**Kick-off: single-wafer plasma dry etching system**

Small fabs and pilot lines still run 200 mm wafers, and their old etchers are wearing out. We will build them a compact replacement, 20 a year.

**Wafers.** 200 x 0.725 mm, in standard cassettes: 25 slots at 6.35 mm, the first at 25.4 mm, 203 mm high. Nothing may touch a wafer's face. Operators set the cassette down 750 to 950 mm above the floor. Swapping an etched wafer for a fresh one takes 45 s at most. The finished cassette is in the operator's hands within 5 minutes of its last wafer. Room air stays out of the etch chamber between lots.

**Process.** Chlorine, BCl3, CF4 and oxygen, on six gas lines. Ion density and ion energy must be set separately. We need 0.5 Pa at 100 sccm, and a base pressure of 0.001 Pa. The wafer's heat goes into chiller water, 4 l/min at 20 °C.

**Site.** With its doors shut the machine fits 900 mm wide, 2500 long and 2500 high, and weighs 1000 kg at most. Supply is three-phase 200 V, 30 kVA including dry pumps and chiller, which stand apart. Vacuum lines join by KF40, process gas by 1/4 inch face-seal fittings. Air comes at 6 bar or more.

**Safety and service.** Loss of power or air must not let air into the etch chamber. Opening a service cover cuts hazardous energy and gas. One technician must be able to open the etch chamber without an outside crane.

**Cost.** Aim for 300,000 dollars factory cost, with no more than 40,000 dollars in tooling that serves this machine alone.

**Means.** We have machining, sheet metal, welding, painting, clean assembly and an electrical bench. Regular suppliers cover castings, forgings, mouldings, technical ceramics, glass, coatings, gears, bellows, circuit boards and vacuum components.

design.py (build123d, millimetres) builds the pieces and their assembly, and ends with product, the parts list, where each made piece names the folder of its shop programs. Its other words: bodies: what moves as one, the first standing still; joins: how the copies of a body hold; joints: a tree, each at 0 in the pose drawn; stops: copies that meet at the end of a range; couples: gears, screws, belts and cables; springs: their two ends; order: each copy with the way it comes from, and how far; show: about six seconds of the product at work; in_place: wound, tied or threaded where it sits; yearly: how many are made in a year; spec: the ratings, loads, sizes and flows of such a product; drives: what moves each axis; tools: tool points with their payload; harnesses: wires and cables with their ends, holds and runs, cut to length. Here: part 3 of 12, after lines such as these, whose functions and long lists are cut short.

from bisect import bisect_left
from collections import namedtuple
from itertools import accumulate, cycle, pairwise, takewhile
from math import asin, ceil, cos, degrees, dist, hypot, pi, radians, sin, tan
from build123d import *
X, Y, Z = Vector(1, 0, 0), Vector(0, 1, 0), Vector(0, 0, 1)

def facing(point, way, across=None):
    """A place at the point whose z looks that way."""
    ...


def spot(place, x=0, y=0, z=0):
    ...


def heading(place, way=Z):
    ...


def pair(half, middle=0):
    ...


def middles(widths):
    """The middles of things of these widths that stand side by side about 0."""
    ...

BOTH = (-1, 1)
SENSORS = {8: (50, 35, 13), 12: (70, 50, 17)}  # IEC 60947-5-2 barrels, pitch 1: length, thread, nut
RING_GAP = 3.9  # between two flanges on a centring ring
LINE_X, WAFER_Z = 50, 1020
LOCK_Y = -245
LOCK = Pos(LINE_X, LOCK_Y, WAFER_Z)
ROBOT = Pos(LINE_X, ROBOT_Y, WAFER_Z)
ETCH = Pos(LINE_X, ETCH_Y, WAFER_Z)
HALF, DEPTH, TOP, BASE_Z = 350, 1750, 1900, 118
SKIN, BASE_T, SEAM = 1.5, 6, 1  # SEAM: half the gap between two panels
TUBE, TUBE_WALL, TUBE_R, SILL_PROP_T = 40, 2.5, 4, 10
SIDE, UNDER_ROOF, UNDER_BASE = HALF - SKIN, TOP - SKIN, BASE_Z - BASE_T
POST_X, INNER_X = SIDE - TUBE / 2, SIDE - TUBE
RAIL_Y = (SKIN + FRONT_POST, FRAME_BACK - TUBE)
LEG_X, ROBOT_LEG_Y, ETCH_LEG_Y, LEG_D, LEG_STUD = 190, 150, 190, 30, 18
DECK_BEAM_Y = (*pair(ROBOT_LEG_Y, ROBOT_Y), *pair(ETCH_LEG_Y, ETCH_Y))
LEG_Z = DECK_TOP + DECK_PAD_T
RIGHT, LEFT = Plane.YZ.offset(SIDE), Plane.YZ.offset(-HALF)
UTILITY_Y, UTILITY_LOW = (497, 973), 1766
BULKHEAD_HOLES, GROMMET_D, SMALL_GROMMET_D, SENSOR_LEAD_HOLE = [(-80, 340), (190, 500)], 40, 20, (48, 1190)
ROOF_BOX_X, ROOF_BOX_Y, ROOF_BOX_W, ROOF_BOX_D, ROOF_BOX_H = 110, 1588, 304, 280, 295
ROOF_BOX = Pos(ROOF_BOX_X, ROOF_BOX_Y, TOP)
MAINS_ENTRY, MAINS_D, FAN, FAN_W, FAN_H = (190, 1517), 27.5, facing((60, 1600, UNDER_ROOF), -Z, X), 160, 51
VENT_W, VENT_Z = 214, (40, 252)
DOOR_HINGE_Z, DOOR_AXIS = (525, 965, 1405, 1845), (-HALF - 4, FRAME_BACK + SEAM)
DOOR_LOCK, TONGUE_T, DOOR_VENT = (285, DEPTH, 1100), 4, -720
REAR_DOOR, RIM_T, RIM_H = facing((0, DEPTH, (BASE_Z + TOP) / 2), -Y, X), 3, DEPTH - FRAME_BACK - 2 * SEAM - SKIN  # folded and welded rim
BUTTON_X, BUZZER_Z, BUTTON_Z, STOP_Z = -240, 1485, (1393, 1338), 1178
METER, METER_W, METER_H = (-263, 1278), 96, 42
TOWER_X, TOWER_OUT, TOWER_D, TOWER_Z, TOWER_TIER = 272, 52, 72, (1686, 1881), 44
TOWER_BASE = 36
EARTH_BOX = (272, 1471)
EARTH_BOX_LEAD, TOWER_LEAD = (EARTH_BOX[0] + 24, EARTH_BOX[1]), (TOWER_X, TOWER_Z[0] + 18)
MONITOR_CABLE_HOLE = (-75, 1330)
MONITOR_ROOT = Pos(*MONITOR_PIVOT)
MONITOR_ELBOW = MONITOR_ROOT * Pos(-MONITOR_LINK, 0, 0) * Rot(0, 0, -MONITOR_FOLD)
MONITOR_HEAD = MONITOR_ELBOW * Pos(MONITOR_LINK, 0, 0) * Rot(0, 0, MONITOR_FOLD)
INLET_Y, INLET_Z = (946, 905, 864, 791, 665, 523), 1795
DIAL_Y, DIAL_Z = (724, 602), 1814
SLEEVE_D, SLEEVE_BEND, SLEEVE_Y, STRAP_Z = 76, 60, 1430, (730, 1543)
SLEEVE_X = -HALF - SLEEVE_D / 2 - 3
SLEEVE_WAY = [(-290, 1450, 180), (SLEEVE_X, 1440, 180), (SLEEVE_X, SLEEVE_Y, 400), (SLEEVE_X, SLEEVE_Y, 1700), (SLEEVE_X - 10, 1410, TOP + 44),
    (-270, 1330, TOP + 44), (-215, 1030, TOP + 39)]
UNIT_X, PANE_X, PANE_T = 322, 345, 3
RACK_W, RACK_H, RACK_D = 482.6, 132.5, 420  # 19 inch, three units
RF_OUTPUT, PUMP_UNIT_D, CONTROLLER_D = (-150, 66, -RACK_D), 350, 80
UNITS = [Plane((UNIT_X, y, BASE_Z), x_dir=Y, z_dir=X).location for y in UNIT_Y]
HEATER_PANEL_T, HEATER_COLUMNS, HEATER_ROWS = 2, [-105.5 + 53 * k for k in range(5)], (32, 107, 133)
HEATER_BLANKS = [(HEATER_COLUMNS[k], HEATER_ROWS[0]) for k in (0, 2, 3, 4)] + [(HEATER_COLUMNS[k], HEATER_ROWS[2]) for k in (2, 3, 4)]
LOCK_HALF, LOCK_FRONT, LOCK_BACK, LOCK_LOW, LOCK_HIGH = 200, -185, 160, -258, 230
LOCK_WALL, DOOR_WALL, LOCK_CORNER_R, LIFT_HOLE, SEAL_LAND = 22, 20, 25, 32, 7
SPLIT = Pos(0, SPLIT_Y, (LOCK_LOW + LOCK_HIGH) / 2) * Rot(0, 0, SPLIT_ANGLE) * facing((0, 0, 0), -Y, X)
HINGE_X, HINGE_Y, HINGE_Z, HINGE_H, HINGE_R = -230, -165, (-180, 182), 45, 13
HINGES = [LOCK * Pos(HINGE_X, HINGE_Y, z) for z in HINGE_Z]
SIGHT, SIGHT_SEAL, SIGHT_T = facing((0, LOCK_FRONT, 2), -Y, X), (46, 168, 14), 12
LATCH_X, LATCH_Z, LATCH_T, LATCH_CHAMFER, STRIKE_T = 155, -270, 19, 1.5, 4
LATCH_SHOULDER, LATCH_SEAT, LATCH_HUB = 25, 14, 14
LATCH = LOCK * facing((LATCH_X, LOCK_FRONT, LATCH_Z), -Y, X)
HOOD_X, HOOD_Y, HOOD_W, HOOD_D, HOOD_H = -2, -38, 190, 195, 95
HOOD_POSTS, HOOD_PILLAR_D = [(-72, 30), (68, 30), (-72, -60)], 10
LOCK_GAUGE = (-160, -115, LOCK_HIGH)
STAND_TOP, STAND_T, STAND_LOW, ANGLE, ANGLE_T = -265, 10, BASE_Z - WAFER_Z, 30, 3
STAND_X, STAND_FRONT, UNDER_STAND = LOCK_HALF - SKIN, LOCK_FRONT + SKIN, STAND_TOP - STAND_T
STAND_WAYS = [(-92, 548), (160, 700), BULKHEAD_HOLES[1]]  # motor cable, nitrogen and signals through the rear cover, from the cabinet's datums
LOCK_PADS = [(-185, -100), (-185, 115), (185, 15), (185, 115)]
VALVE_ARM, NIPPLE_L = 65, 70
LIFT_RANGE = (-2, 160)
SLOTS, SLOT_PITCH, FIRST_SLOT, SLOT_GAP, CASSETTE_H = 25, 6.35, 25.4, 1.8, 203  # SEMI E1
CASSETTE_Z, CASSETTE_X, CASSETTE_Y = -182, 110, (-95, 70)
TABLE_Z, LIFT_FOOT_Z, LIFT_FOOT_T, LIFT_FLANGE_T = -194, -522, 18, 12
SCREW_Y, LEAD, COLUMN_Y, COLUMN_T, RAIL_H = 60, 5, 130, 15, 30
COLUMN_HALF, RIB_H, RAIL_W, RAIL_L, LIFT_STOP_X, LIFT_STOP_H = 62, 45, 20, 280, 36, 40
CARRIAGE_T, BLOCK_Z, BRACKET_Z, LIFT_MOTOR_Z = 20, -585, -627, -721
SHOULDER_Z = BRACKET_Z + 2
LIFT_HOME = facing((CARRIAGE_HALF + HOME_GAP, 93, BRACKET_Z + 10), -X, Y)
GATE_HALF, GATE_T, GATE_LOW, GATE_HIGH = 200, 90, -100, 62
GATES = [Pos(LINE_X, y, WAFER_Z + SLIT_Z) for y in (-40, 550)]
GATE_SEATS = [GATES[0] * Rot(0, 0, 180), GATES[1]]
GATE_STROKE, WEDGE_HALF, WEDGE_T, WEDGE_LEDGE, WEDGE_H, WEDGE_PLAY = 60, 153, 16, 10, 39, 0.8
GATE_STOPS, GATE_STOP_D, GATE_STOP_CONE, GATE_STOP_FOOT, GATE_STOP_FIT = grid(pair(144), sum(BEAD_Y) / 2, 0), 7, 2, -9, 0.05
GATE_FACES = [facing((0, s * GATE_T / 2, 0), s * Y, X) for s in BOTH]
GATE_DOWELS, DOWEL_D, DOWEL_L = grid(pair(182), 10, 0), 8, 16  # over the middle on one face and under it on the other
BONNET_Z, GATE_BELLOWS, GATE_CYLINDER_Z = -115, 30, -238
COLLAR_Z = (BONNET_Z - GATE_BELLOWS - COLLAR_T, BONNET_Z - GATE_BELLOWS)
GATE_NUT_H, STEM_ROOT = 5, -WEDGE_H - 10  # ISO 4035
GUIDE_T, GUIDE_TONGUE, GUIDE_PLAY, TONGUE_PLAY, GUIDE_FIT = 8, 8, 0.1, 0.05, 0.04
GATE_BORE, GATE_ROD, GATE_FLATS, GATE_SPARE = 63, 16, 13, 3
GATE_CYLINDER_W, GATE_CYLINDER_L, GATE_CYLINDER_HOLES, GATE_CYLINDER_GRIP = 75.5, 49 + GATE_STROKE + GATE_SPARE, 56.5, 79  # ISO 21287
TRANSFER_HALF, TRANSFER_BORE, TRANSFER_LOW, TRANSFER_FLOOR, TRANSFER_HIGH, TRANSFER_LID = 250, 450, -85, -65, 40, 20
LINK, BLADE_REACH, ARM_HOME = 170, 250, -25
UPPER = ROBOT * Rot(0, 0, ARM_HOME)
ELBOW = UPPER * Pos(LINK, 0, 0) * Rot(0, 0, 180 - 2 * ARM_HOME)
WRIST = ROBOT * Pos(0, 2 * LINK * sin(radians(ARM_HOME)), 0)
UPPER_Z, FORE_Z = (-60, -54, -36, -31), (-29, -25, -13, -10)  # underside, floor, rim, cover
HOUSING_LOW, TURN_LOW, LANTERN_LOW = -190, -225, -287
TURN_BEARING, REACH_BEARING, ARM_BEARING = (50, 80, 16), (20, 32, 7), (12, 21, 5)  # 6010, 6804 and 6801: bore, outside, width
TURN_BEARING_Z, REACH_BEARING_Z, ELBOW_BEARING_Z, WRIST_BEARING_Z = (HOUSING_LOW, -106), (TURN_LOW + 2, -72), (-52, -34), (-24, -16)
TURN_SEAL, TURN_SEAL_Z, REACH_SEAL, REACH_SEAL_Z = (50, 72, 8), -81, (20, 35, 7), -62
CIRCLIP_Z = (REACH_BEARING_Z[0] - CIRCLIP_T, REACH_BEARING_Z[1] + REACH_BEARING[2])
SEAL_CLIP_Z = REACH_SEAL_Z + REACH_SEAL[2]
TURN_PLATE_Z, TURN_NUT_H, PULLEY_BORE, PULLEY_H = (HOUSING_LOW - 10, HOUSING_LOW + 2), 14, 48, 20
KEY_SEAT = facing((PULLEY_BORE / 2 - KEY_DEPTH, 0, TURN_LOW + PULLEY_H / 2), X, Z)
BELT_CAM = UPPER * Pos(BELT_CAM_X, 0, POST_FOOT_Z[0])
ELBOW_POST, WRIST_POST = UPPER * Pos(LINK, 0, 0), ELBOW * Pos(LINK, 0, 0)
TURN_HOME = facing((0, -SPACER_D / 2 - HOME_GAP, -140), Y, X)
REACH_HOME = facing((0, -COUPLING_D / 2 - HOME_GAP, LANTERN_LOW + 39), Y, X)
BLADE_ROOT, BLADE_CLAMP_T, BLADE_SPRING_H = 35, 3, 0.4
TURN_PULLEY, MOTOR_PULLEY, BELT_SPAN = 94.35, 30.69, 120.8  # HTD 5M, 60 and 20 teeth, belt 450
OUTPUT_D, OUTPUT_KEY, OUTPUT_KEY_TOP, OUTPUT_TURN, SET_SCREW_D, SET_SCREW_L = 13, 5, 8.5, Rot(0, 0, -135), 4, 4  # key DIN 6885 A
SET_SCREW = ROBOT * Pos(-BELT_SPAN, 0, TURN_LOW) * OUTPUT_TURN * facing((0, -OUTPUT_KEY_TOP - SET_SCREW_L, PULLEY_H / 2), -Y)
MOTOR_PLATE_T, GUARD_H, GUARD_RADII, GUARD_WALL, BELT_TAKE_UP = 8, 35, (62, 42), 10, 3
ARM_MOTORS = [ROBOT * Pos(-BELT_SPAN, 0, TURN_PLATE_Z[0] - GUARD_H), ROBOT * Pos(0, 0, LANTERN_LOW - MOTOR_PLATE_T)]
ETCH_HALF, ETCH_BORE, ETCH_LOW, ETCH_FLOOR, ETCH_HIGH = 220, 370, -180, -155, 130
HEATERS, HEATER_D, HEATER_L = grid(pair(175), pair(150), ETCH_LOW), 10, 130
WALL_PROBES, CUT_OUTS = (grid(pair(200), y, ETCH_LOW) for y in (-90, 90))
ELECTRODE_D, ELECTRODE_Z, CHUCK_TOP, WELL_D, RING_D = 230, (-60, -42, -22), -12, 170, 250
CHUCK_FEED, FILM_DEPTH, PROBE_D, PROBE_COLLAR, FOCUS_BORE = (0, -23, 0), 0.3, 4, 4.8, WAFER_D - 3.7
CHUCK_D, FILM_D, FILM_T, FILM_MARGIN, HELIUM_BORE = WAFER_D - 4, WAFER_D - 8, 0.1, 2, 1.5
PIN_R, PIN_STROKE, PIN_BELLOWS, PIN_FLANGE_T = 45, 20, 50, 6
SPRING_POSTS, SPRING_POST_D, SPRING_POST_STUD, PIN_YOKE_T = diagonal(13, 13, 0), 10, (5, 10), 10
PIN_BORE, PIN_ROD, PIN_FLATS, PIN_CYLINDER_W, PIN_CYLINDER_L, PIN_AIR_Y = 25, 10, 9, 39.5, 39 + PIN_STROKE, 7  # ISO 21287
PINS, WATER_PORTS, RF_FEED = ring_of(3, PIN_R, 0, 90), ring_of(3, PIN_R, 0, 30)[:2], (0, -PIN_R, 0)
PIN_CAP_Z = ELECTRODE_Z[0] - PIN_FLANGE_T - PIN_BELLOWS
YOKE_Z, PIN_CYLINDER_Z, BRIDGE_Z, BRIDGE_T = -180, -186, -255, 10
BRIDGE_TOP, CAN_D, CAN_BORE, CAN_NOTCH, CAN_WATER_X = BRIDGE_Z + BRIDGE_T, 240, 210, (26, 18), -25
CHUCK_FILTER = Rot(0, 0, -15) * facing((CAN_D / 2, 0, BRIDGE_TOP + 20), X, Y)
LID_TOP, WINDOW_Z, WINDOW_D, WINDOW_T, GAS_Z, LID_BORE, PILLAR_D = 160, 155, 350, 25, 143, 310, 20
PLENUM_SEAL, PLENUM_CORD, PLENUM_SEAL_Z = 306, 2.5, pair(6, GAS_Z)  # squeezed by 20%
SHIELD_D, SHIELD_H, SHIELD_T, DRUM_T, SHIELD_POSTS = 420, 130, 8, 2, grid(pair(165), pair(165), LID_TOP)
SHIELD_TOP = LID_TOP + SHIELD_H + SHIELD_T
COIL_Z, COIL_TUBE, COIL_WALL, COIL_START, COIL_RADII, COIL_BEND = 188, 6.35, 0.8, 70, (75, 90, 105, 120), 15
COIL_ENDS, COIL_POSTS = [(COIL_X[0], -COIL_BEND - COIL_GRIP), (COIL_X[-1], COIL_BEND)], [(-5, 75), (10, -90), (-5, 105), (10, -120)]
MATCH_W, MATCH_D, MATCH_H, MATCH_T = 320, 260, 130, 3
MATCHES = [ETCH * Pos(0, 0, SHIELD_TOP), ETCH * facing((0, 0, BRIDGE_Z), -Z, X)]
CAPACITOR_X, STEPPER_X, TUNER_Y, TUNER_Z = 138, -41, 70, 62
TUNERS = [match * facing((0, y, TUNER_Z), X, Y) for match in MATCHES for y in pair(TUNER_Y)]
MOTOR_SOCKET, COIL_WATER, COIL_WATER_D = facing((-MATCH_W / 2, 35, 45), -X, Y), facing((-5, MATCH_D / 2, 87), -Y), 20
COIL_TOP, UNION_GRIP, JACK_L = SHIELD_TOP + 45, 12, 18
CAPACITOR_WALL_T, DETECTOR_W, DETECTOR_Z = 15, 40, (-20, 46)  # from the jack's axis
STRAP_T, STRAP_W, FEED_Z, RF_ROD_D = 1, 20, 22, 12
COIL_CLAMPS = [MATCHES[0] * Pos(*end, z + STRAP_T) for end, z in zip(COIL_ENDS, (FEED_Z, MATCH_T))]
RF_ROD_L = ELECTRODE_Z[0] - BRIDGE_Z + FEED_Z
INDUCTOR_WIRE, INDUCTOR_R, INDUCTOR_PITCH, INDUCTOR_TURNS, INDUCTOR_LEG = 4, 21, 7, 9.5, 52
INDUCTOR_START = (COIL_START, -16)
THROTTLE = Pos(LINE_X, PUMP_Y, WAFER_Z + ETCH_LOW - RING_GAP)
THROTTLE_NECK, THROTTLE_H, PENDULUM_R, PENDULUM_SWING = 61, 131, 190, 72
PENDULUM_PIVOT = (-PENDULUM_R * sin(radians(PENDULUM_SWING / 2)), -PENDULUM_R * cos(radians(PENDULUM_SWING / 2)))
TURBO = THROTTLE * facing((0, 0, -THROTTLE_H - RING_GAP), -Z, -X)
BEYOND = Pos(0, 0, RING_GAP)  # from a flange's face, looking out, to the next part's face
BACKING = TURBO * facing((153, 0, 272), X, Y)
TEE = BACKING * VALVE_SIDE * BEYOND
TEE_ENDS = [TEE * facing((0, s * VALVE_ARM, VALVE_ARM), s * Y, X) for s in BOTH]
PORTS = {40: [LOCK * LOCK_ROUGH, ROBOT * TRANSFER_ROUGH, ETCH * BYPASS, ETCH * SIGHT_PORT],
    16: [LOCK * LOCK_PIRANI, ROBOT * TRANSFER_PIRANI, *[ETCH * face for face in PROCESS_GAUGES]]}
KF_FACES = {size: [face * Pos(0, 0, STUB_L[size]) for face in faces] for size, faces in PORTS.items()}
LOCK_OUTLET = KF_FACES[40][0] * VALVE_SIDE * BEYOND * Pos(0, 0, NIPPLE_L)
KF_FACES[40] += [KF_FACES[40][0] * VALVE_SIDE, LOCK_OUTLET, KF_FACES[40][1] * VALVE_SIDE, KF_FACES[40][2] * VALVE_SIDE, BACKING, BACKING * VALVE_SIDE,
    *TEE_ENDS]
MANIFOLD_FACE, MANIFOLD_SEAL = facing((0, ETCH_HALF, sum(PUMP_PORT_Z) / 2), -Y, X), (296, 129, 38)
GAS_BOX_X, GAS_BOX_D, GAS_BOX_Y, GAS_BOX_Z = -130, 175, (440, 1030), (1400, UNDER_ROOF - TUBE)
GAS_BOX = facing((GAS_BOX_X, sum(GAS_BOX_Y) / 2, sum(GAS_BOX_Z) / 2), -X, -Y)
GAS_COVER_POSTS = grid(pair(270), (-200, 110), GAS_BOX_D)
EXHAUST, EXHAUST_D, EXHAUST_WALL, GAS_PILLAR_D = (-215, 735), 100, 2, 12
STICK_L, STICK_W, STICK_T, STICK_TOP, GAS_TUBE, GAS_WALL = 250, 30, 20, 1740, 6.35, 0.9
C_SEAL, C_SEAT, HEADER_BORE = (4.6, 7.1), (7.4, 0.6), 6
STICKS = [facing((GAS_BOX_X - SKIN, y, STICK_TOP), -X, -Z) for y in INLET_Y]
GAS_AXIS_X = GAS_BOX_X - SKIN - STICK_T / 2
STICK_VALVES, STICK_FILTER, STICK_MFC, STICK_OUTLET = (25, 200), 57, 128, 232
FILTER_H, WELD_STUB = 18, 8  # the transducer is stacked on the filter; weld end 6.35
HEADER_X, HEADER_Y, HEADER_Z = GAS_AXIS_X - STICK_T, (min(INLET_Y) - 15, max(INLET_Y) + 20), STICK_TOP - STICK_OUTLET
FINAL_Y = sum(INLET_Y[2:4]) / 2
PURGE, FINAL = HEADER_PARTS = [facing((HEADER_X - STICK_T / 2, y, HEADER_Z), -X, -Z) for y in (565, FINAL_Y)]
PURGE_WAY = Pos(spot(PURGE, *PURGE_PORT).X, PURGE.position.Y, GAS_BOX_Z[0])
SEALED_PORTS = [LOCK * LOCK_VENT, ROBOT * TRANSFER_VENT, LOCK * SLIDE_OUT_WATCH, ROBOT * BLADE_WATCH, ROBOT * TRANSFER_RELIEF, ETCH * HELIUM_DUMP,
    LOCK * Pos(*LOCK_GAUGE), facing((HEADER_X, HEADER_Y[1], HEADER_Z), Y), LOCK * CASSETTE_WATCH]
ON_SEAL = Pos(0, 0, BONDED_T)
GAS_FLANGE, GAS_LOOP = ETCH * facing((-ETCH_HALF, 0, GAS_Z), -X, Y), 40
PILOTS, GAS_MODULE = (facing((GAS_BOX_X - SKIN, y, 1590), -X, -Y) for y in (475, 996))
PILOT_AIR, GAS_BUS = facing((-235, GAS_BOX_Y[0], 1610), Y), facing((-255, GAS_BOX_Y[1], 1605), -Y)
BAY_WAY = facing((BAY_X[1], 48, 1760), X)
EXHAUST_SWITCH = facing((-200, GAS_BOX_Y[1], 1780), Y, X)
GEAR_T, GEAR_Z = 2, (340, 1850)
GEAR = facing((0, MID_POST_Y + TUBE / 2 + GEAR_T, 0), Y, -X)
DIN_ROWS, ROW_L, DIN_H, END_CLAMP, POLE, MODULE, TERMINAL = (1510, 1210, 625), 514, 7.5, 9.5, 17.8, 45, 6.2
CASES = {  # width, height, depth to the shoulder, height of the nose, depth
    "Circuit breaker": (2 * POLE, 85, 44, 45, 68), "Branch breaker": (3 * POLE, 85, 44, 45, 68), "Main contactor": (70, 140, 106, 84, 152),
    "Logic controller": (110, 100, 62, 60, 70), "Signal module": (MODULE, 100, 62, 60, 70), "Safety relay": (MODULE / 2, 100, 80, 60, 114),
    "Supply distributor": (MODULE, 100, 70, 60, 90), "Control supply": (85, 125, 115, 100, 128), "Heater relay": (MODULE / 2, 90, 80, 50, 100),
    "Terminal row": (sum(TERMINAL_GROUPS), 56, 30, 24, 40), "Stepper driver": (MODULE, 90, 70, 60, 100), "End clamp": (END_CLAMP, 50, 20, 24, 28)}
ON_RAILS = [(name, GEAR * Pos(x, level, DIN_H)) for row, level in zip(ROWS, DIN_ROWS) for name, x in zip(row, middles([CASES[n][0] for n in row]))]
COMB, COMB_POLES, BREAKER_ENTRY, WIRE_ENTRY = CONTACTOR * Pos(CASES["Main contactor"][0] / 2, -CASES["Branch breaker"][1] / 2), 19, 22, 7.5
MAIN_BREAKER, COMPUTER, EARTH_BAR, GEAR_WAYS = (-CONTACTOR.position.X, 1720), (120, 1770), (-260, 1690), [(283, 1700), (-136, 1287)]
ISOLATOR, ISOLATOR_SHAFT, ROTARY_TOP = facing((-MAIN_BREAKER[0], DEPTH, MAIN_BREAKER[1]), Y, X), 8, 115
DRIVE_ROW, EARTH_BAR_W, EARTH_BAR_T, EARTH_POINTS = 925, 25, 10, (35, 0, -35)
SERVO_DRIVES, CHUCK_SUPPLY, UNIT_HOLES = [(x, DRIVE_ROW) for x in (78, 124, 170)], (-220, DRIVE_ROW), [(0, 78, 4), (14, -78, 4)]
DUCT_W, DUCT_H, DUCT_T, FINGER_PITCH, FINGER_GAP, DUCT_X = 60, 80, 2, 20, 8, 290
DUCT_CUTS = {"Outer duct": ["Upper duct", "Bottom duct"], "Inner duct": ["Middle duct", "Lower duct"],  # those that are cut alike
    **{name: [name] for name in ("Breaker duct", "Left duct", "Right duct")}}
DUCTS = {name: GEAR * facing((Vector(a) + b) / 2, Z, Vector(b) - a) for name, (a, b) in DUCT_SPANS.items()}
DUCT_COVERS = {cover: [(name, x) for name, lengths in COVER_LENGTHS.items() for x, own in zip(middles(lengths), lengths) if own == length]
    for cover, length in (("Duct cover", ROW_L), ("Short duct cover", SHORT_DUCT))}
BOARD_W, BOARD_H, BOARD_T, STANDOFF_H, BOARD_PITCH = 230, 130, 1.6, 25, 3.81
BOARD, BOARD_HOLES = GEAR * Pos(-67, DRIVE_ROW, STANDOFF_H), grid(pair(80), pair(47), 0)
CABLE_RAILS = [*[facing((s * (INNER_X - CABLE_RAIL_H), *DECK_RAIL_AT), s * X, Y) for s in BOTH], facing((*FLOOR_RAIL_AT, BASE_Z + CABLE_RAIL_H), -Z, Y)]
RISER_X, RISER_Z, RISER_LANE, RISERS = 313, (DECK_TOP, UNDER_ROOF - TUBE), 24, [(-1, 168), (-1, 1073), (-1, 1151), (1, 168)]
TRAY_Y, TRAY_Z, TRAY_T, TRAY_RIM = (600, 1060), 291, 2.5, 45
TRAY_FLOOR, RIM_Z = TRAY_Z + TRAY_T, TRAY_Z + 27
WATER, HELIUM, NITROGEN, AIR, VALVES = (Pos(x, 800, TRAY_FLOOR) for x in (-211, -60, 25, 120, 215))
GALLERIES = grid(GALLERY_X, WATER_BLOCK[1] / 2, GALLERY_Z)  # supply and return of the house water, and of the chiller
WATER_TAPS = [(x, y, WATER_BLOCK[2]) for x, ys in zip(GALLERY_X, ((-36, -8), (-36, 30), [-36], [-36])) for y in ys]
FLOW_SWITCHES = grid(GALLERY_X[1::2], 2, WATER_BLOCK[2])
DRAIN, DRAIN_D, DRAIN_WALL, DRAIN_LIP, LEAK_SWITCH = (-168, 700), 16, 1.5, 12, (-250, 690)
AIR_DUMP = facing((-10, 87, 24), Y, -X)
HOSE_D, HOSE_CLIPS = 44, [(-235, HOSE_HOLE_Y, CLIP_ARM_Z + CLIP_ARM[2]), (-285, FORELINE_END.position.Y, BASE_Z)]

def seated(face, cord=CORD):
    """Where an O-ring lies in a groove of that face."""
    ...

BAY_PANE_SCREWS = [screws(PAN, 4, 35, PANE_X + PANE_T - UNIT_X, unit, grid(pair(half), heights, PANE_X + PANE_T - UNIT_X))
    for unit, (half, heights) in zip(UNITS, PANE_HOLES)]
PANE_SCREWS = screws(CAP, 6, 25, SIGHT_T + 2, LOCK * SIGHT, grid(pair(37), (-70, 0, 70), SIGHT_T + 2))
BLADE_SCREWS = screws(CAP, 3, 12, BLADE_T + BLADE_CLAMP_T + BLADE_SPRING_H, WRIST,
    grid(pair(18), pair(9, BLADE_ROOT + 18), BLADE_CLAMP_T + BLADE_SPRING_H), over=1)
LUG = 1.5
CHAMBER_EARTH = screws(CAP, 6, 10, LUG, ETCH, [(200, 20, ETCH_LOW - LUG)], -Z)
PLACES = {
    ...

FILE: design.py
    "Grille": [ROOF_BOX * facing(way * (size / 2 - 2 - SKIN) + Z * sum(VENT_Z) / 2, -way, Z)
        for way, size in ((-Y, ROOF_BOX_D), (Y, ROOF_BOX_D), (-X, ROOF_BOX_W), (X, ROOF_BOX_W))] + [REAR_DOOR * Pos(0, DOOR_VENT, SKIN)],
    "Roof box lid": [ROOF_BOX * facing((0, 0, ROOF_BOX_H), -Z, X)],
    "Rear door": [REAR_DOOR],
    "Door stile": [REAR_DOOR * Pos(x, 0, SKIN) for x in pair(HALF - RIM_T / 2)],
    "Post leaf": [Pos(*DOOR_AXIS, z) for z in DOOR_HINGE_Z],
    "Door leaf": [Pos(*DOOR_AXIS, z) for z in DOOR_HINGE_Z],
    "Door lock body": [facing(DOOR_LOCK, Y, X)],
    "Door lock plug": [facing(DOOR_LOCK, Y, X)],
    "Door lock tongue": [facing((DOOR_LOCK[0], RAIL_Y[1] - TONGUE_T, DOOR_LOCK[2]), Y, X)],
    # Fittings on the fascia
    "Tower body": [Pos(TOWER_X, -TOWER_OUT, TOWER_Z[0])],
    "Blue lens": [Pos(TOWER_X, -TOWER_OUT, TOWER_Z[0] + TOWER_BASE)],
    "Amber lens": [Pos(TOWER_X, -TOWER_OUT, TOWER_Z[0] + TOWER_BASE + TOWER_TIER)],
    "Red lens": [Pos(TOWER_X, -TOWER_OUT, TOWER_Z[0] + TOWER_BASE + 2 * TOWER_TIER)],
    "Buzzer": [facing((BUTTON_X, 0, BUZZER_Z), -Y, X)],
    "Push button": [facing((BUTTON_X, 0, z), -Y, X) for z in BUTTON_Z],
    "Stop button body": [facing((BUTTON_X, 0, STOP_Z), -Y, X)],
    "Stop button head": [facing((BUTTON_X, 0, STOP_Z), -Y, X)],
    "Barrel nut": [facing((BUTTON_X, SKIN, z), Y, X) for z in (BUZZER_Z, *BUTTON_Z, STOP_Z)]
        + [facing(Vector(p) - Y * SKIN, -Y, X) for p in (DOOR_LOCK, ISOLATOR.position)],
    "Hour meter": [facing((METER[0], 0, METER[1]), -Y, X)],
    "Earthing box": [facing((EARTH_BOX[0] + 42, 0, EARTH_BOX[1]), -Y, X)],
    "Monitor bracket": [MONITOR_ROOT],
    "Monitor inner link": [MONITOR_ROOT * Rot(0, 0, 180)],
    "Monitor outer link": [MONITOR_ELBOW],
    "Monitor head": [MONITOR_HEAD],
    # Left side
    "Utility plate": [LEFT.location * Pos(UTILITY_Y[0], UTILITY_LOW)],
    "Gas inlet": [facing((-HALF, y, INLET_Z), -X, Y) for y in INLET_Y],
    "Inlet nut": [facing((-SIDE, y, INLET_Z), X, Y) for y in INLET_Y],
    "Supply gauge": [facing((-HALF, y, DIAL_Z), -X, -Y) for y in DIAL_Y],
    "Gauge dial": [facing((-HALF - 19, y, DIAL_Z), -X, -Y) for y in DIAL_Y] + [LOCK * Pos(*LOCK_GAUGE) * ON_SEAL * facing((0, -11, 60), -Y, X)],
    "Gauge nut": [facing((-SIDE, y, DIAL_Z), X, Y) for y in DIAL_Y] + [EXHAUST_SWITCH * facing((0, 0, -SKIN), -Z, X)],
    "Cable sleeve": [Pos(*SLEEVE_WAY[0])],
    "Sleeve strap": [Pos(SLEEVE_X, SLEEVE_Y, z) for z in STRAP_Z],
    # Instrument bays
    "Source generator": [UNITS[0]],
    "Bias generator": [UNITS[1]],
    "Pump controller": [UNITS[2]],
    "Pump keys": [UNITS[2]],
    "Heater panel": [UNITS[3] * facing((0, 80, 0), -Z, -X)],
    "Wall heat controller": [UNITS[3] * Pos(u, HEATER_ROWS[1]) for u in HEATER_COLUMNS[:2]],
    "Line heat controller": [UNITS[3] * Pos(HEATER_COLUMNS[1], HEATER_ROWS[0])],
    "Panel blank": [UNITS[3] * Pos(*p) for p in HEATER_BLANKS],
    "Pane spacer": [place * Pos(0, 0, -p.grip) for p in BAY_PANE_SCREWS for place in p.places],
    "Source pane": [UNITS[0] * Pos(0, 0, PANE_X - UNIT_X)],
    "Bias pane": [UNITS[1] * Pos(0, 0, PANE_X - UNIT_X)],
    "Pump pane": [UNITS[2] * Pos(0, 0, PANE_X - UNIT_X)],
    "Heater pane": [UNITS[3] * Pos(0, 0, PANE_X - UNIT_X)],
    # Pedestal
    "Stand floor": [LOCK * Pos(0, 0, STAND_LOW)],
    "Stand post": [LOCK * Pos(x, y, STAND_LOW + BASE_T) * Rot(0, 0, 90 * k)
        for k, (x, y) in enumerate([(-STAND_X, STAND_FRONT), (STAND_X, STAND_FRONT), (STAND_X, LOCK_BACK), (-STAND_X, LOCK_BACK)])],
    "Stand top": [LOCK * Pos(0, 0, UNDER_STAND)],
    "Stand front cover": [LOCK * facing((0, STAND_FRONT, STAND_LOW), -Y, X)],
    "Stand left cover": [LOCK * facing((-LOCK_HALF, 0, STAND_LOW), X, Y)],
    "Stand right cover": [LOCK * facing((STAND_X, 0, STAND_LOW), X, Y)],
    "Stand rear cover": [LOCK * facing((0, LOCK_BACK + SKIN, STAND_LOW), -Y, X)],
    # Cassette lock
    "Lock body": [LOCK],
    "Lock pad": [LOCK * Pos(x, y, STAND_TOP) for x, y in LOCK_PADS],
    "Door O-ring": [LOCK * seated(SPLIT)],
    "Lock door": [LOCK],
    "Sight O-ring": [LOCK * seated(SIGHT, 3)],
    "Sight pane": [LOCK * SIGHT],
    "Pane washer": [place * Pos(0, 0, -2) for place in PANE_SCREWS.places],
    "Hinge block": HINGES,
    "Hinge arm": HINGES,
    "Hinge bush": HINGES,
    "Hinge pin": [place * Pos(0, 0, -HINGE_H / 2) for place in HINGES],
    "Door handle": [LOCK * Pos(LOCK_HALF, LOCK_FRONT, 6)],
    "Strike pad": [LATCH],
    "Latch": [LATCH * Pos(0, 0, STRIKE_T)],
    "Latch spring": [LATCH * Pos(0, 0, STRIKE_T + LATCH_SEAT)],
    "Latch screw": [LATCH * Pos(0, 0, -SKIN)],
    "Sensor hood": [LOCK * facing((HOOD_X, HOOD_Y, LOCK_HIGH + HOOD_H), -Z, X)],
    "Hood pillar": [LOCK * facing((x, y, LOCK_HIGH + HOOD_H - SKIN), -Z, X) for x, y in HOOD_POSTS],
    "Vent valve": [face * ON_SEAL for face in SEALED_PORTS[:2]],
    "Vent diffuser": [face * facing((0, 0, -floor), -Z, X) for face, floor in zip(SEALED_PORTS, (LOCK_WALL, TRANSFER_FLOOR - TRANSFER_LOW))],
    "Wafer sensor": [SEALED_PORTS[k] * ON_SEAL for k in (2, 3, 8)],
    "Relief valve": [SEALED_PORTS[k] * ON_SEAL for k in (4, 7)],
    "Helium dump valve": [SEALED_PORTS[5] * ON_SEAL],
    "Port seal": SEALED_PORTS,
    "Lock gauge": [LOCK * Pos(*LOCK_GAUGE) * ON_SEAL],
    # Cassette lift
    "Lift column": [LOCK * Pos(0, COLUMN_Y, UNDER_STAND)],
    "Lift rail": [LOCK * Pos(0, COLUMN_Y, BRACKET_Z)],
    "Rail block": [LOCK * Pos(0, COLUMN_Y, BLOCK_Z)],
    "Lift carriage": [LOCK * Pos(0, 0, LIFT_FOOT_Z)],
    "Lift stop": [LOCK * Pos(LIFT_STOP_X, COLUMN_Y, LIFT_FOOT_Z + LIFT_RANGE[1])],
    "Lift motor bracket": [LOCK * Pos(0, SCREW_Y, LIFT_MOTOR_Z)],
    "Ball screw": [LOCK * Pos(0, SCREW_Y, SHOULDER_Z)],
    "Ball nut": [LOCK * Pos(0, SCREW_Y, LIFT_FOOT_Z - CARRIAGE_T)],
    "Screw support": [LOCK * Pos(0, SCREW_Y, SHOULDER_Z)],
    "Support inner rings": [LOCK * Pos(0, SCREW_Y, SHOULDER_Z - 31)],
    "Lift coupling": [LOCK * Pos(0, SCREW_Y, LIFT_MOTOR_Z + 15)],
    "Lift motor": [LOCK * Pos(0, SCREW_Y, LIFT_MOTOR_Z)],
    "Lift motor shaft": [LOCK * Pos(0, SCREW_Y, LIFT_MOTOR_Z)],
    "Lift flange": [LOCK * Pos(0, 0, LOCK_LOW)],
    "Lift bellows": [LOCK * Pos(0, 0, LIFT_FOOT_Z + LIFT_FOOT_T)],
    "Lift shaft": [LOCK * Pos(0, 0, LIFT_FOOT_Z)],
    "Lift foot": [LOCK * Pos(0, 0, LIFT_FOOT_Z)],
    "Home sensor": [LOCK * LIFT_HOME, ROBOT * TURN_HOME, ROBOT * REACH_HOME],
    "Lift table": [LOCK * Pos(0, 0, CASSETTE_Z)],
    "Cassette": [LOCK * Pos(0, 0, CASSETTE_Z)],
    "Wafer": [WRIST * Pos(0, BLADE_REACH, 0), LOCK * Pos(0, 0, CASSETTE_Z + FIRST_SLOT - SLOT_GAP / 2 + SLOT_PITCH)],
    # Gates
    "Gate body": GATE_SEATS,
    "Slit O-ring": [gate * seated(face) for gate in GATES for face in GATE_FACES],
    "Gate wedge": GATE_SEATS,
    "Gate seal": GATE_SEATS,
    "Gate stop": [seat * Pos(*p) for seat in GATE_SEATS for p in GATE_STOPS],
    "Gate nut": [gate * Pos(0, 0, -WEDGE_H - GATE_NUT_H) for gate in GATES],
    "Gate dowel": [GATES[1] * face * Pos(x, y, -DOWEL_L / 2) for face in GATE_FACES for x, y, z in GATE_DOWELS],
    "Gate bonnet": [gate * Pos(0, 0, BONNET_Z) for gate in GATES],
    "Bonnet O-ring": [gate * seated(Pos(0, 0, GATE_LOW), 3) for gate in GATES],
    "Gate bellows": [gate * Pos(0, 0, BONNET_Z - GATE_BELLOWS) for gate in GATES],
    "Gate stem": GATES,
    "Gate guide": [gate * Pos(0, 0, COLLAR_Z[0] - GUIDE_T) for gate in GATES],
    "Gate yoke": [gate * Pos(0, 0, GATE_CYLINDER_Z) for gate in GATES],
    "Gate cylinder": [gate * Pos(0, 0, GATE_CYLINDER_Z) for gate in GATES],
    "Gate piston": [gate * Pos(0, 0, GATE_CYLINDER_Z - GATE_SPARE) for gate in GATES],
    # Transfer chamber and arm
    "Transfer chamber": [ROBOT],
    "Transfer leg": [Pos(x, y, LEG_Z) for x in pair(LEG_X, LINE_X) for y in DECK_BEAM_Y[:2]],
    "Transfer O-ring": [ROBOT * seated(Pos(0, 0, TRANSFER_HIGH))],
    "Transfer lid": [ROBOT * Pos(0, 0, TRANSFER_HIGH)],
    "Spindle housing": [ROBOT],
    "Housing O-ring": [ROBOT * seated(Pos(0, 0, TRANSFER_LOW), 3)],
    "Turn seal": [ROBOT * Pos(0, 0, TURN_SEAL_Z)],
    "Turn bearing outer": [ROBOT * Pos(0, 0, z) for z in TURN_BEARING_Z],
    "Turn bearing inner": [ROBOT * Pos(0, 0, z) for z in TURN_BEARING_Z],
    "Bearing spacer": [ROBOT * Pos(0, 0, TURN_BEARING_Z[0] + TURN_BEARING[2])],
    "Turn shaft": [ROBOT],
    "Shoulder pulley": [ROBOT * Pos(0, 0, UPPER_Z[2] - 16)],
    "Reach bearing outer": [ROBOT * Pos(0, 0, z) for z in REACH_BEARING_Z],
    "Reach bearing inner": [ROBOT * Pos(0, 0, z) for z in REACH_BEARING_Z],
    "Reach seal": [ROBOT * Pos(0, 0, REACH_SEAL_Z)],
    "Seal circlip": [ROBOT * Pos(0, 0, SEAL_CLIP_Z)],
    "Reach circlip": [ROBOT * Pos(0, 0, z) for z in CIRCLIP_Z],
    "Reach shaft": [UPPER],
    "Turn plate": [ROBOT * Pos(0, 0, TURN_PLATE_Z[0]) * Rot(0, 0, 180)],
    "Belt guard": [ROBOT * Pos(0, 0, TURN_PLATE_Z[0] - GUARD_H) * Rot(0, 0, 180)],
    "Turn nut": [ROBOT * Pos(0, 0, HOUSING_LOW - TURN_NUT_H)],
    "Pulley key": [ROBOT * KEY_SEAT],
    "Turn pulley": [ROBOT * Pos(0, 0, TURN_LOW)],
    "Motor pulley": [ROBOT * Pos(-BELT_SPAN, 0, TURN_LOW) * OUTPUT_TURN],
    "Set screw": [SET_SCREW],
    "Turn belt": [ROBOT * Pos(0, 0, TURN_LOW + 2.5) * Rot(0, 0, 180)],
    "Upper band": [UPPER * Pos(0, 0, UPPER_Z[2] - 13.5)],
    "Fore band": [ELBOW * Pos(0, 0, FORE_Z[1] + 3)],
    "Lantern": [ROBOT * Pos(0, 0, LANTERN_LOW)],
    "Motor plate": ARM_MOTORS[1:],
    "Arm motor": ARM_MOTORS,
    "Arm motor output": [motor * OUTPUT_TURN for motor in ARM_MOTORS],
    "Reach coupling": [ROBOT * Pos(0, 0, LANTERN_LOW + 2) * OUTPUT_TURN],
    "Upper arm": [UPPER],
    "Upper arm cover": [UPPER],
    "Elbow post": [ELBOW_POST],
    "Belt cam": [BELT_CAM],
    "Elbow pulley": [ELBOW],
    "Elbow spacer": [ELBOW * Pos(0, 0, ELBOW_BEARING_Z[0] + ARM_BEARING[2])],
    "Arm bearing outer": [ELBOW * Pos(0, 0, z) for z in ELBOW_BEARING_Z] + [WRIST * Pos(0, 0, z) for z in WRIST_BEARING_Z],
    "Arm bearing inner": [ELBOW * Pos(0, 0, z) for z in ELBOW_BEARING_Z] + [WRIST * Pos(0, 0, z) for z in WRIST_BEARING_Z],
    "Post pulley": [ELBOW],
    "Forearm": [ELBOW],
    "Forearm cover": [ELBOW],
    "Wrist post": [WRIST_POST],
    "Wrist pulley": [WRIST],
    "Blade holder": [WRIST],
    "Blade": [WRIST],
    "Blade clamp": [WRIST],
    "Blade spring": [place * Pos(0, 0, -BLADE_SPRING_H) for place in BLADE_SCREWS.places],
    # Etch chamber and electrode
    "Etch chamber": [ETCH],
    "Wall heater": [ETCH * Pos(p) for p in HEATERS],
    "Wall probe": [ETCH * Pos(p) for p in WALL_PROBES],
    "Wall cut-out": [ETCH * Pos(p) for p in CUT_OUTS],
    "Etch leg": [Pos(x, y, LEG_Z) for x in pair(LEG_X, LINE_X) for y in DECK_BEAM_Y[2:]],
    "Liner": [ETCH],
    "Electrode spacer": [ETCH * Pos(0, 0, ETCH_FLOOR)],
    "Spacer O-ring": [ETCH * seated(Pos(0, 0, ETCH_FLOOR)), ETCH * seated(facing((0, 0, ELECTRODE_Z[0]), -Z))],
    "Electrode bush": [ETCH * Pos(0, 0, ETCH_LOW)],
    "Electrode cover": [ETCH * Pos(0, 0, ELECTRODE_Z[0])],
    "Electrode": [ETCH * Pos(0, 0, ELECTRODE_Z[1])],
    "Tube fitting": [ETCH * Pos(x, y, ELECTRODE_Z[0]) for x, y, z in (*WATER_PORTS, (0, 0, 0))]
        + [WATER * facing(p, -Z, X) for p in WATER_TAPS],
    "Feed sleeve": [ETCH * Pos(CHUCK_FEED) * Pos(0, 0, ELECTRODE_Z[0])],

    "Chuck contact": [ETCH * Pos(CHUCK_FEED) * Pos(0, 0, ELECTRODE_Z[0])],
    "RF rod": [ETCH * Pos(RF_FEED) * Pos(0, 0, ELECTRODE_Z[0] - RF_ROD_L)],
    "Chuck": [ETCH * Pos(0, 0, ELECTRODE_Z[2])],
    "Chuck film": [ETCH * Pos(0, 0, CHUCK_TOP - FILM_DEPTH - FILM_T)],
    "Chuck face": [ETCH * Pos(0, 0, CHUCK_TOP - FILM_DEPTH)],
    "Shield ring": [ETCH * Pos(0, 0, ELECTRODE_Z[0])],
    "Focus ring": [ETCH * Pos(0, 0, ELECTRODE_Z[2])],
    "Pin flange": [ETCH * Pos(x, y, ELECTRODE_Z[0]) for x, y, z in PINS],
    "Pin O-ring": [ETCH * seated(Pos(x, y, ELECTRODE_Z[0]), 2) for x, y, z in PINS] + [GAS_FLANGE * seated(facing((0, 0, 0), -Z), 2)],
    "Pin bellows": [ETCH * Pos(x, y, PIN_CAP_Z) for x, y, z in PINS],
    "Pin stem": [ETCH * Pos(x, y, PIN_CAP_Z) for x, y, z in PINS],
    "Lift pin": [ETCH * Pos(x, y, ELECTRODE_Z[0] - 10) for x, y, z in PINS],
    "Pin yoke": [ETCH * Pos(0, 0, YOKE_Z)],
    "Pin spring": [ETCH * Pos(x, y, YOKE_Z + PIN_YOKE_T) for x, y, z in SPRING_POSTS],
    "Spring post": [ETCH * Pos(x, y, PIN_CYLINDER_Z) for x, y, z in SPRING_POSTS],
    "Pin cylinder": [ETCH * Pos(0, 0, PIN_CYLINDER_Z)],
    "Pin piston": [ETCH * Pos(0, 0, PIN_CYLINDER_Z - PIN_STROKE)],
    "Pin restrictor": [ETCH * facing((PIN_CYLINDER_W / 2, y, BRIDGE_TOP + 10), X, Y) for y in pair(6, PIN_AIR_Y)],
    "Cathode can": [ETCH * Pos(0, 0, BRIDGE_TOP)],
    "Chuck filter": [ETCH * CHUCK_FILTER],
    "Bridge plate": [ETCH * Pos(0, 0, BRIDGE_Z)],
    # Source and matches
    "Lid O-ring": [ETCH * seated(Pos(0, 0, ETCH_HIGH))],
    "Etch lid": [ETCH],
    "Gas ring": [ETCH],
    "Plenum O-ring": [ETCH * Pos(0, 0, z) for z in PLENUM_SEAL_Z],
    "Window O-ring": [ETCH * seated(Pos(0, 0, WINDOW_Z))],
    "Window": [ETCH * Pos(0, 0, WINDOW_Z)],
    "Window retainer": [ETCH * Pos(0, 0, LID_TOP)],
    "Shield drum": [ETCH * Pos(0, 0, LID_TOP)],
    "Shield pillar": [ETCH * facing((x, y, z + SHIELD_H), -Z, X) for x, y, z in SHIELD_POSTS],
    "Shield top": [ETCH * Pos(0, 0, SHIELD_TOP - SHIELD_T)],
    "Coil": [ETCH * Pos(0, 0, COIL_Z)],
    "Coil post": [ETCH * Pos(x, y, COIL_Z) for x, y in COIL_POSTS],
    "Match box": MATCHES,
    "Match lid": [match * facing((0, 0, MATCH_H + 2 * SKIN), -Z, X) for match in MATCHES],
    "Capacitor wall": [match * Pos(CAPACITOR_X, 0, MATCH_T) for match in MATCHES],
    "Stepper wall": [match * Pos(STEPPER_X, 0, MATCH_T) for match in MATCHES],
    "Capacitor": [tuner * Pos(0, 0, CAPACITOR_X - STRAP_T) for tuner in TUNERS],
    "Capacitor shaft": [tuner * Pos(0, 0, CAPACITOR_X - STRAP_T) for tuner in TUNERS],
    "RF jack": [match * facing((MATCH_W / 2, 0, TUNER_Z), X, Y) for match in MATCHES],
    "RF detector": [match * Pos(CAPACITOR_X, 0, TUNER_Z) for match in MATCHES],
    "Input bar": [match * facing((CAPACITOR_X - STRAP_T, 0, TUNER_Z), X, Y) for match in MATCHES],
    "Earth strap": [match * Pos(0, 0, MATCH_T) for match in MATCHES],
    "Output strap": [match * Pos(0, 0, FEED_Z) for match in MATCHES],
    "Bias inductor": [MATCHES[1] * Pos(*INDUCTOR_START, FEED_Z) * facing((0, INDUCTOR_R, INDUCTOR_LEG), -X, -Y)],
    "Rod lug": [MATCHES[1] * Pos(0, 0, FEED_Z)],
    "Coil clamp": COIL_CLAMPS,
    "Tuner coupling": [tuner * Pos(0, 0, STEPPER_X + 14) for tuner in TUNERS],
    "Stepper": [tuner * Pos(0, 0, STEPPER_X) for tuner in TUNERS],
    "Stepper shaft": [tuner * Pos(0, 0, STEPPER_X) for tuner in TUNERS],
    # Pumping
    "Pump manifold": [ETCH],
    "Manifold O-ring": [ETCH * seated(MANIFOLD_FACE)],
    "ISO200 ring": [THROTTLE, TURBO * Pos(0, 0, -RING_GAP)],
    "Pendulum valve": [THROTTLE],
    "Pendulum gate": [THROTTLE],
    "Turbo pump": [TURBO],
    "Turbo rotor": [TURBO],
    "KF40 stub": PORTS[40],
    "KF16 stub": PORTS[16],
    "KF40 stub O-ring": [face * seated(facing((0, 0, 0), -Z), 3) for face in PORTS[40]] + [LOCK * seated(Pos(0, 0, LOCK_LOW), 3)],
    "KF16 stub O-ring": [face * seated(facing((0, 0, 0), -Z), 3) for face in PORTS[16]],
    "KF40 ring": KF_FACES[40],
    "KF16 ring": KF_FACES[16],
    "KF40 clamp jaw": [face * Pos(0, 0, RING_GAP / 2) for face in KF_FACES[40]],
    "KF40 clamp nut jaw": [face * Pos(0, 0, RING_GAP / 2) for face in KF_FACES[40]],
    "KF16 clamp jaw": [face * Pos(0, 0, RING_GAP / 2) for face in KF_FACES[16]],
    "KF16 clamp nut jaw": [face * Pos(0, 0, RING_GAP / 2) for face in KF_FACES[16]],
    "Angle valve": [face * BEYOND for face in (*KF_FACES[40][:3], BACKING)],
    "Roughing nipple": [LOCK_OUTLET * Pos(0, 0, -NIPPLE_L)],
    "Line adaptor": [LOCK_OUTLET * BEYOND],
    "Viewport": [KF_FACES[40][3] * BEYOND],
    "Foreline tee": [TEE],
    "Roughing hose": [KF_FACES[40][6] * BEYOND],
    "Bypass hose": [TEE_ENDS[1] * BEYOND],
    "Foreline hose": [TEE_ENDS[0] * BEYOND],
    "Pirani gauge": [face * BEYOND for face in KF_FACES[16][:3]],
    "Capacitance gauge": [KF_FACES[16][3] * BEYOND],
    # Gas box
    "Gas box": [GAS_BOX],
    "Gas box pillar": [GAS_BOX * facing(p, -Z, X) for p in GAS_COVER_POSTS],
    "Gas box cover": [GAS_BOX * Pos(0, 0, GAS_BOX_D)],
    "Exhaust collar": [Pos(*EXHAUST, GAS_BOX_Z[1])],
    "Stick base": STICKS,
    "Gas valve": [stick * Pos(x, 0, STICK_T) for stick in STICKS for x in STICK_VALVES] + [FINAL],
    "Gas filter": [stick * Pos(STICK_FILTER, 0, STICK_T) for stick in STICKS],
    "Gas transducer": [stick * Pos(STICK_FILTER, 0, STICK_T + FILTER_H) for stick in STICKS],
    "Flow controller": [stick * Pos(STICK_MFC, 0, STICK_T) for stick in STICKS],
    "Inlet tube": [Pos(GAS_AXIS_X, y, STICK_TOP + WELD_STUB) for y in INLET_Y],
    "Gas header": [Pos(HEADER_X, HEADER_Y[0], HEADER_Z)],
    "Header seal": [stick * Pos(STICK_OUTLET, 0, STICK_T - C_SEAT[1]) for stick in STICKS],
    "Purge valve": [PURGE],
    "Gas line": [Pos(HEADER_X, FINAL_Y, HEADER_Z - STICK_W / 2 - WELD_STUB)],
    "Line heater": [Pos(spot(GAS_FLANGE, z=8 + GAS_LOOP) + Z * 22)],
    "Gas flange": [GAS_FLANGE],
    # Switchgear
    "Gear plate": [GEAR * Pos(0, GEAR_Z[0], -GEAR_T)],
    "DIN rail": [GEAR * Pos(0, row) for row in DIN_ROWS],
    **{cut: [DUCTS[name] for name in names] for cut, names in DUCT_CUTS.items()},
    **{cover: [DUCTS[name] * Pos(x, 0, DUCT_H) for name, x in seats] for cover, seats in DUCT_COVERS.items()},
    **{name: [place for other, place in ON_RAILS if other == name] for name in CASES},
    "Comb busbar": [COMB],
    "Main breaker": [GEAR * Pos(*MAIN_BREAKER)],
    "Isolator handle": [ISOLATOR],
    "Servo drive": [GEAR * Pos(*p) for p in SERVO_DRIVES],
    "Chuck supply": [GEAR * Pos(*CHUCK_SUPPLY)],
    "Computer": [GEAR * Pos(*COMPUTER)],
    "Interlock board": [BOARD],
    "Board standoff": [BOARD * Pos(x, y, -STANDOFF_H) for x, y, z in BOARD_HOLES],
    "Earth bar": [GEAR * Pos(*EARTH_BAR, EARTH_BAR_T / 2)],
    "Cabinet fan": [FAN],
    "Mains gland": [Pos(*MAINS_ENTRY, TOP)],
    "Gland nut": [facing((*MAINS_ENTRY, UNDER_ROOF), -Z, X)],
    # Cable ways
    "Cable rail": CABLE_RAILS,
    "Cable riser": [facing((s * RISER_X, y, sum(RISER_Z) / 2), s * X, Z) for s, y in RISERS],
    "Grommet": [*[facing((x, TUBE + SKIN, z), Y) for x, z in BULKHEAD_HOLES], *[facing((x, LOCK_Y + LOCK_BACK, z), Y) for x, z in STAND_WAYS],
        GAS_BUS, facing((*MAINS_ENTRY, TOP + ROOF_BOX_H), -Z), *[GEAR * Pos(*way, -GEAR_T) for way in GEAR_WAYS], BAY_WAY],
    "Small grommet": [facing((SENSOR_LEAD_HOLE[0], 0, SENSOR_LEAD_HOLE[1]), Y), PILOT_AIR, PURGE_WAY,
        facing((MONITOR_CABLE_HOLE[0], 0, MONITOR_CABLE_HOLE[1]), Y)],
    "Match grommet": [MATCHES[0] * COIL_WATER],
    "Match socket": [match * MOTOR_SOCKET for match in MATCHES],
    "RF plug": [*[facing(spot(match, MATCH_W / 2 + JACK_L, 0, TUNER_Z), X, way) for match, way in zip(MATCHES, (Y, -Z))],
        *[facing(spot(unit, *RF_OUTPUT) - X * JACK_L, -X, way) for unit, way in zip(UNITS, (Y, -Y))]],
    "Hose clip": [Pos(p) for p in HOSE_CLIPS],
    # Air, nitrogen, helium and water
    "Service tray": [Pos(0, sum(TRAY_Y) / 2, TRAY_Z)],
    "Tray end": [facing((s * INNER_X, sum(TRAY_Y) / 2, TRAY_FLOOR), -s * X, -s * Y) for s in BOTH],
    "Drain pipe": [Pos(*DRAIN, UNDER_BASE)],
    "Leak switch": [Pos(*LEAK_SWITCH, TRAY_FLOOR)],
    "Water manifold": [WATER],
    "Hose fitting": [WATER * facing(p, Y, X) for p in GALLERIES],
    "Flow switch": [WATER * Pos(p) for p in FLOW_SWITCHES],
    "Coil union": [ETCH * Pos(*end, COIL_TOP) for end in COIL_ENDS],
    "Helium controller": [HELIUM],
    "Nitrogen regulator": [NITROGEN],
    "Air regulator": [AIR],
    "Valve terminal": [VALVES],
    "Air dump valve": [VALVES * AIR_DUMP],
    "Gate restrictor": [gate * facing((GATE_CYLINDER_W / 2, 0, GATE_CYLINDER_Z - z), X, Y) for gate in GATES for z in (8, GATE_CYLINDER_L - 8)],
    "Gauge elbow": [facing((6 - HALF, y, DIAL_Z), X, -Y) for y in DIAL_Y],
    "Pilot terminal": [PILOTS],
    "Gas module": [GAS_MODULE],
    "Exhaust switch": [EXHAUST_SWITCH],
}

# ==== Sockets, terminals and ports, in each piece's own frame ====
Socket = namedtuple("Socket", "by at out row pins pitch tiers nets", defaults=(X, (), 0, 1, ()))
PLUGS = {"M8": (30, 11), "M12": (40, 15), "M17": (52, 21), "M23": (64, 28), "push-pull": (34, 12), "D-sub": (34, 15), "RJ45": (22, 13),
    "C19": (52, 27), "pluggable": (10, 11), "JST": (3, 5), "ferrule": (5, 0), "ring": (11, 0), "spade": (12, 0)}  # how far a plug stands out, and across
ROUND_SOCKETS = {"M8": 8, "M12": 12, "M17": 17, "M23": 23, "push-pull": 12}
SOCKET_H, TIER_PITCH, HOSE_BORE = 10, 8, 7.5  # ports for hoses of 12 are drawn with their clear bore


def terminals(at, out, pins, pitch, tiers=1, row=X, nets=""):
    """Screw or spring terminals, by their number or their marks."""
    pins = pins.split() if isinstance(pins, str) else [str(k + 1) for k in range(pins)]
    return Socket("ferrule", at, out, row, pins, pitch, tiers, nets.split())


def push_in(d, at, out, count=1, pitch=0, row=X):
    return Socket(f"fitting {d}", at, out, row, [str(k + 1) for k in range(count)], pitch)


def pin_points(socket):
    columns, up = ceil(len(socket.pins) / socket.tiers), socket.out.cross(socket.row)
    points = [Vector(socket.at) + socket.row * x + up * y for y in middles([TIER_PITCH] * socket.tiers) for x in middles([socket.pitch] * columns)]
    return dict(zip(socket.pins, points))


def above(name, x, z):
    return (x, CASES[name][1] / 2, z), Y


def below(name, x, z):
    return (x, -CASES[name][1] / 2, z), -Y


def earth_lug(name, pattern, k, way):
    """A ring lug under the head of an earth screw; its wire leaves that way."""
    home = PLACES[name][0].inverse()
    return Socket(f"ring M{pattern.d}", spot(home * pattern.places[k], z=-LUG), heading(home, way), heading(home * pattern.places[k]))


def sensor_socket(d):
    return {"X1": Socket("M8 3" if d == 8 else "M12 4", (0, 0, -SENSORS[d][0]), -Z)}


SOCKETS = {
    **dict.fromkeys(("Panel switch", "Door switch"), sensor_socket(12)),
    "Home sensor": sensor_socket(8),
    **dict.fromkeys(("Buzzer", "Push button"), {"X1": terminals((0, 0, -45), -Z, 2, 6)}),
    "Stop button body": {"X1": terminals((0, 0, -45), -Z, "11 12 21 22", 6, 2)},
    "Hour meter": {"X1": terminals((0, 0, -50), -Z, 2, 8)},
    "Tower body": {"X1": Socket("lead", (0, TOWER_OUT, TOWER_LEAD[1] - TOWER_Z[0]), Y)},
    "Earthing box": {"X1": Socket("lead", (-18, 0, 0), -Z)},
    **dict.fromkeys(("Source generator", "Bias generator"), {"mains": Socket("C19", (120, 80, -RACK_D), -Z),
        "serial": Socket("D-sub 9", (20, 80, -RACK_D - 6), -Z), "interlock": Socket("M8 3", (-40, 80, -RACK_D - SOCKET_H), -Z)}),
    "Pump controller": {"mains": Socket("C19", (-78, 45, -PUMP_UNIT_D), -Z), "serial": Socket("D-sub 9", (-30, 45, -PUMP_UNIT_D - 6), -Z),
        "pump": Socket("M23", (-7, 95, -PUMP_UNIT_D - SOCKET_H), -Z)},
    **dict.fromkeys(("Wall heat controller", "Line heat controller"),
        {"X1": terminals((0, 10, -CONTROLLER_D), -Z, 4, 8), "probe": terminals((0, -10, -CONTROLLER_D), -Z, 2, 8)}),
    "Vent valve": {"X1": Socket("M8 3", (0, 0, 105 + SOCKET_H), Z), "in": push_in(12, (22, 0, 55), X, row=Y)},
    "Lift motor": {"X1": Socket("M17", (-11 - SOCKET_H, -41, -109), -X, Y)},
    "Arm motor": {"X1": Socket("M17", (0, 32, -136 - SOCKET_H), -Z)},
    "Gate cylinder": {"X1": Socket("M8 3", (GATE_CYLINDER_W / 2 + 4 + SOCKET_H, -GATE_CYLINDER_W / 3, -GATE_CYLINDER_L / 2), X, Y)},
    "Pin cylinder": {"X1": Socket("lead", (PIN_CYLINDER_W / 2 + 4, -PIN_CYLINDER_W / 3, -PIN_CYLINDER_L / 2), X, Y)},
    "Pin restrictor": {"X1": push_in(6, (0, 0, 25), Z)},
    "Wafer sensor": {"X1": Socket("M8 3", (0, 0, 32 + SOCKET_H), Z)},
    "Chuck filter": {"in": Socket("push-pull", (0, 0, 60 + SOCKET_H), Z), "out": Socket("solder", (0, 0, -26), -Z)},
    "Wall heater": {"X1": Socket("lead", (0, 0, -18), -Z)},
    "Wall probe": {"X1": Socket("lead", (0, 0, -25), -Z)},
    "Wall cut-out": {"X1": Socket("spade 6.3", (0, 0, -15), -Z, Y, ("1", "2"), 10)},
    "Line heater": {"X1": Socket("lead", (0, 11, 20), Y), "X2": Socket("lead", (0, 11, 40), Y)},
    "Chuck contact": {"X1": Socket("solder", (0, 0, -22), -Z)},
    "Etch chamber": {"PE": earth_lug("Etch chamber", CHAMBER_EARTH, 0, X)},
    "Tube fitting": {"X1": push_in(6, (0, 0, -19), -Z)},
    "Stepper": {"X1": Socket("JST PH 8", (0, 27, -41), Y)},
    "RF detector": {"X1": Socket("JST PH 4", (-6, 0, DETECTOR_Z[1] - 6), -X, Y)},
    "Match socket": {"X1": Socket("M12 12", (0, 0, 4 + SOCKET_H), Z), "cups": Socket("solder", (0, 0, -10), -Z, pitch=1.2)},
    "RF plug": {"X1": Socket("N", (28, 0, 17), X, Y)},
    "Pendulum valve": {"X1": Socket("M12 4", (PENDULUM_PIVOT[0] - 18, PENDULUM_PIVOT[1], -THROTTLE_H - 130 - SOCKET_H), -Z),
        "serial": Socket("D-sub 9", (PENDULUM_PIVOT[0] + 16, PENDULUM_PIVOT[1], -THROTTLE_H - 136), -Z, Y)},
    "Turbo pump": {"X1": Socket("M23", (124 + SOCKET_H, 0, 350), X, Y), "water": push_in(6, (0, -135, 300), -Y, 2, 16),
        "purge": push_in(6, (0, -135, 250), -Y)},
    "Angle valve": {"X1": push_in(6, (0, 16, 218), Y)},
    "Pirani gauge": {"X1": Socket("M12 4", (0, 0, 85 + SOCKET_H), Z)},
    "Capacitance gauge": {"X1": Socket("D-sub 9", (0, -15, 146), Z), "relay": Socket("M8 3", (0, 20, 140 + SOCKET_H), Z)},
    "Gas valve": {"X1": push_in(4, (0, 0, 85), Z)},
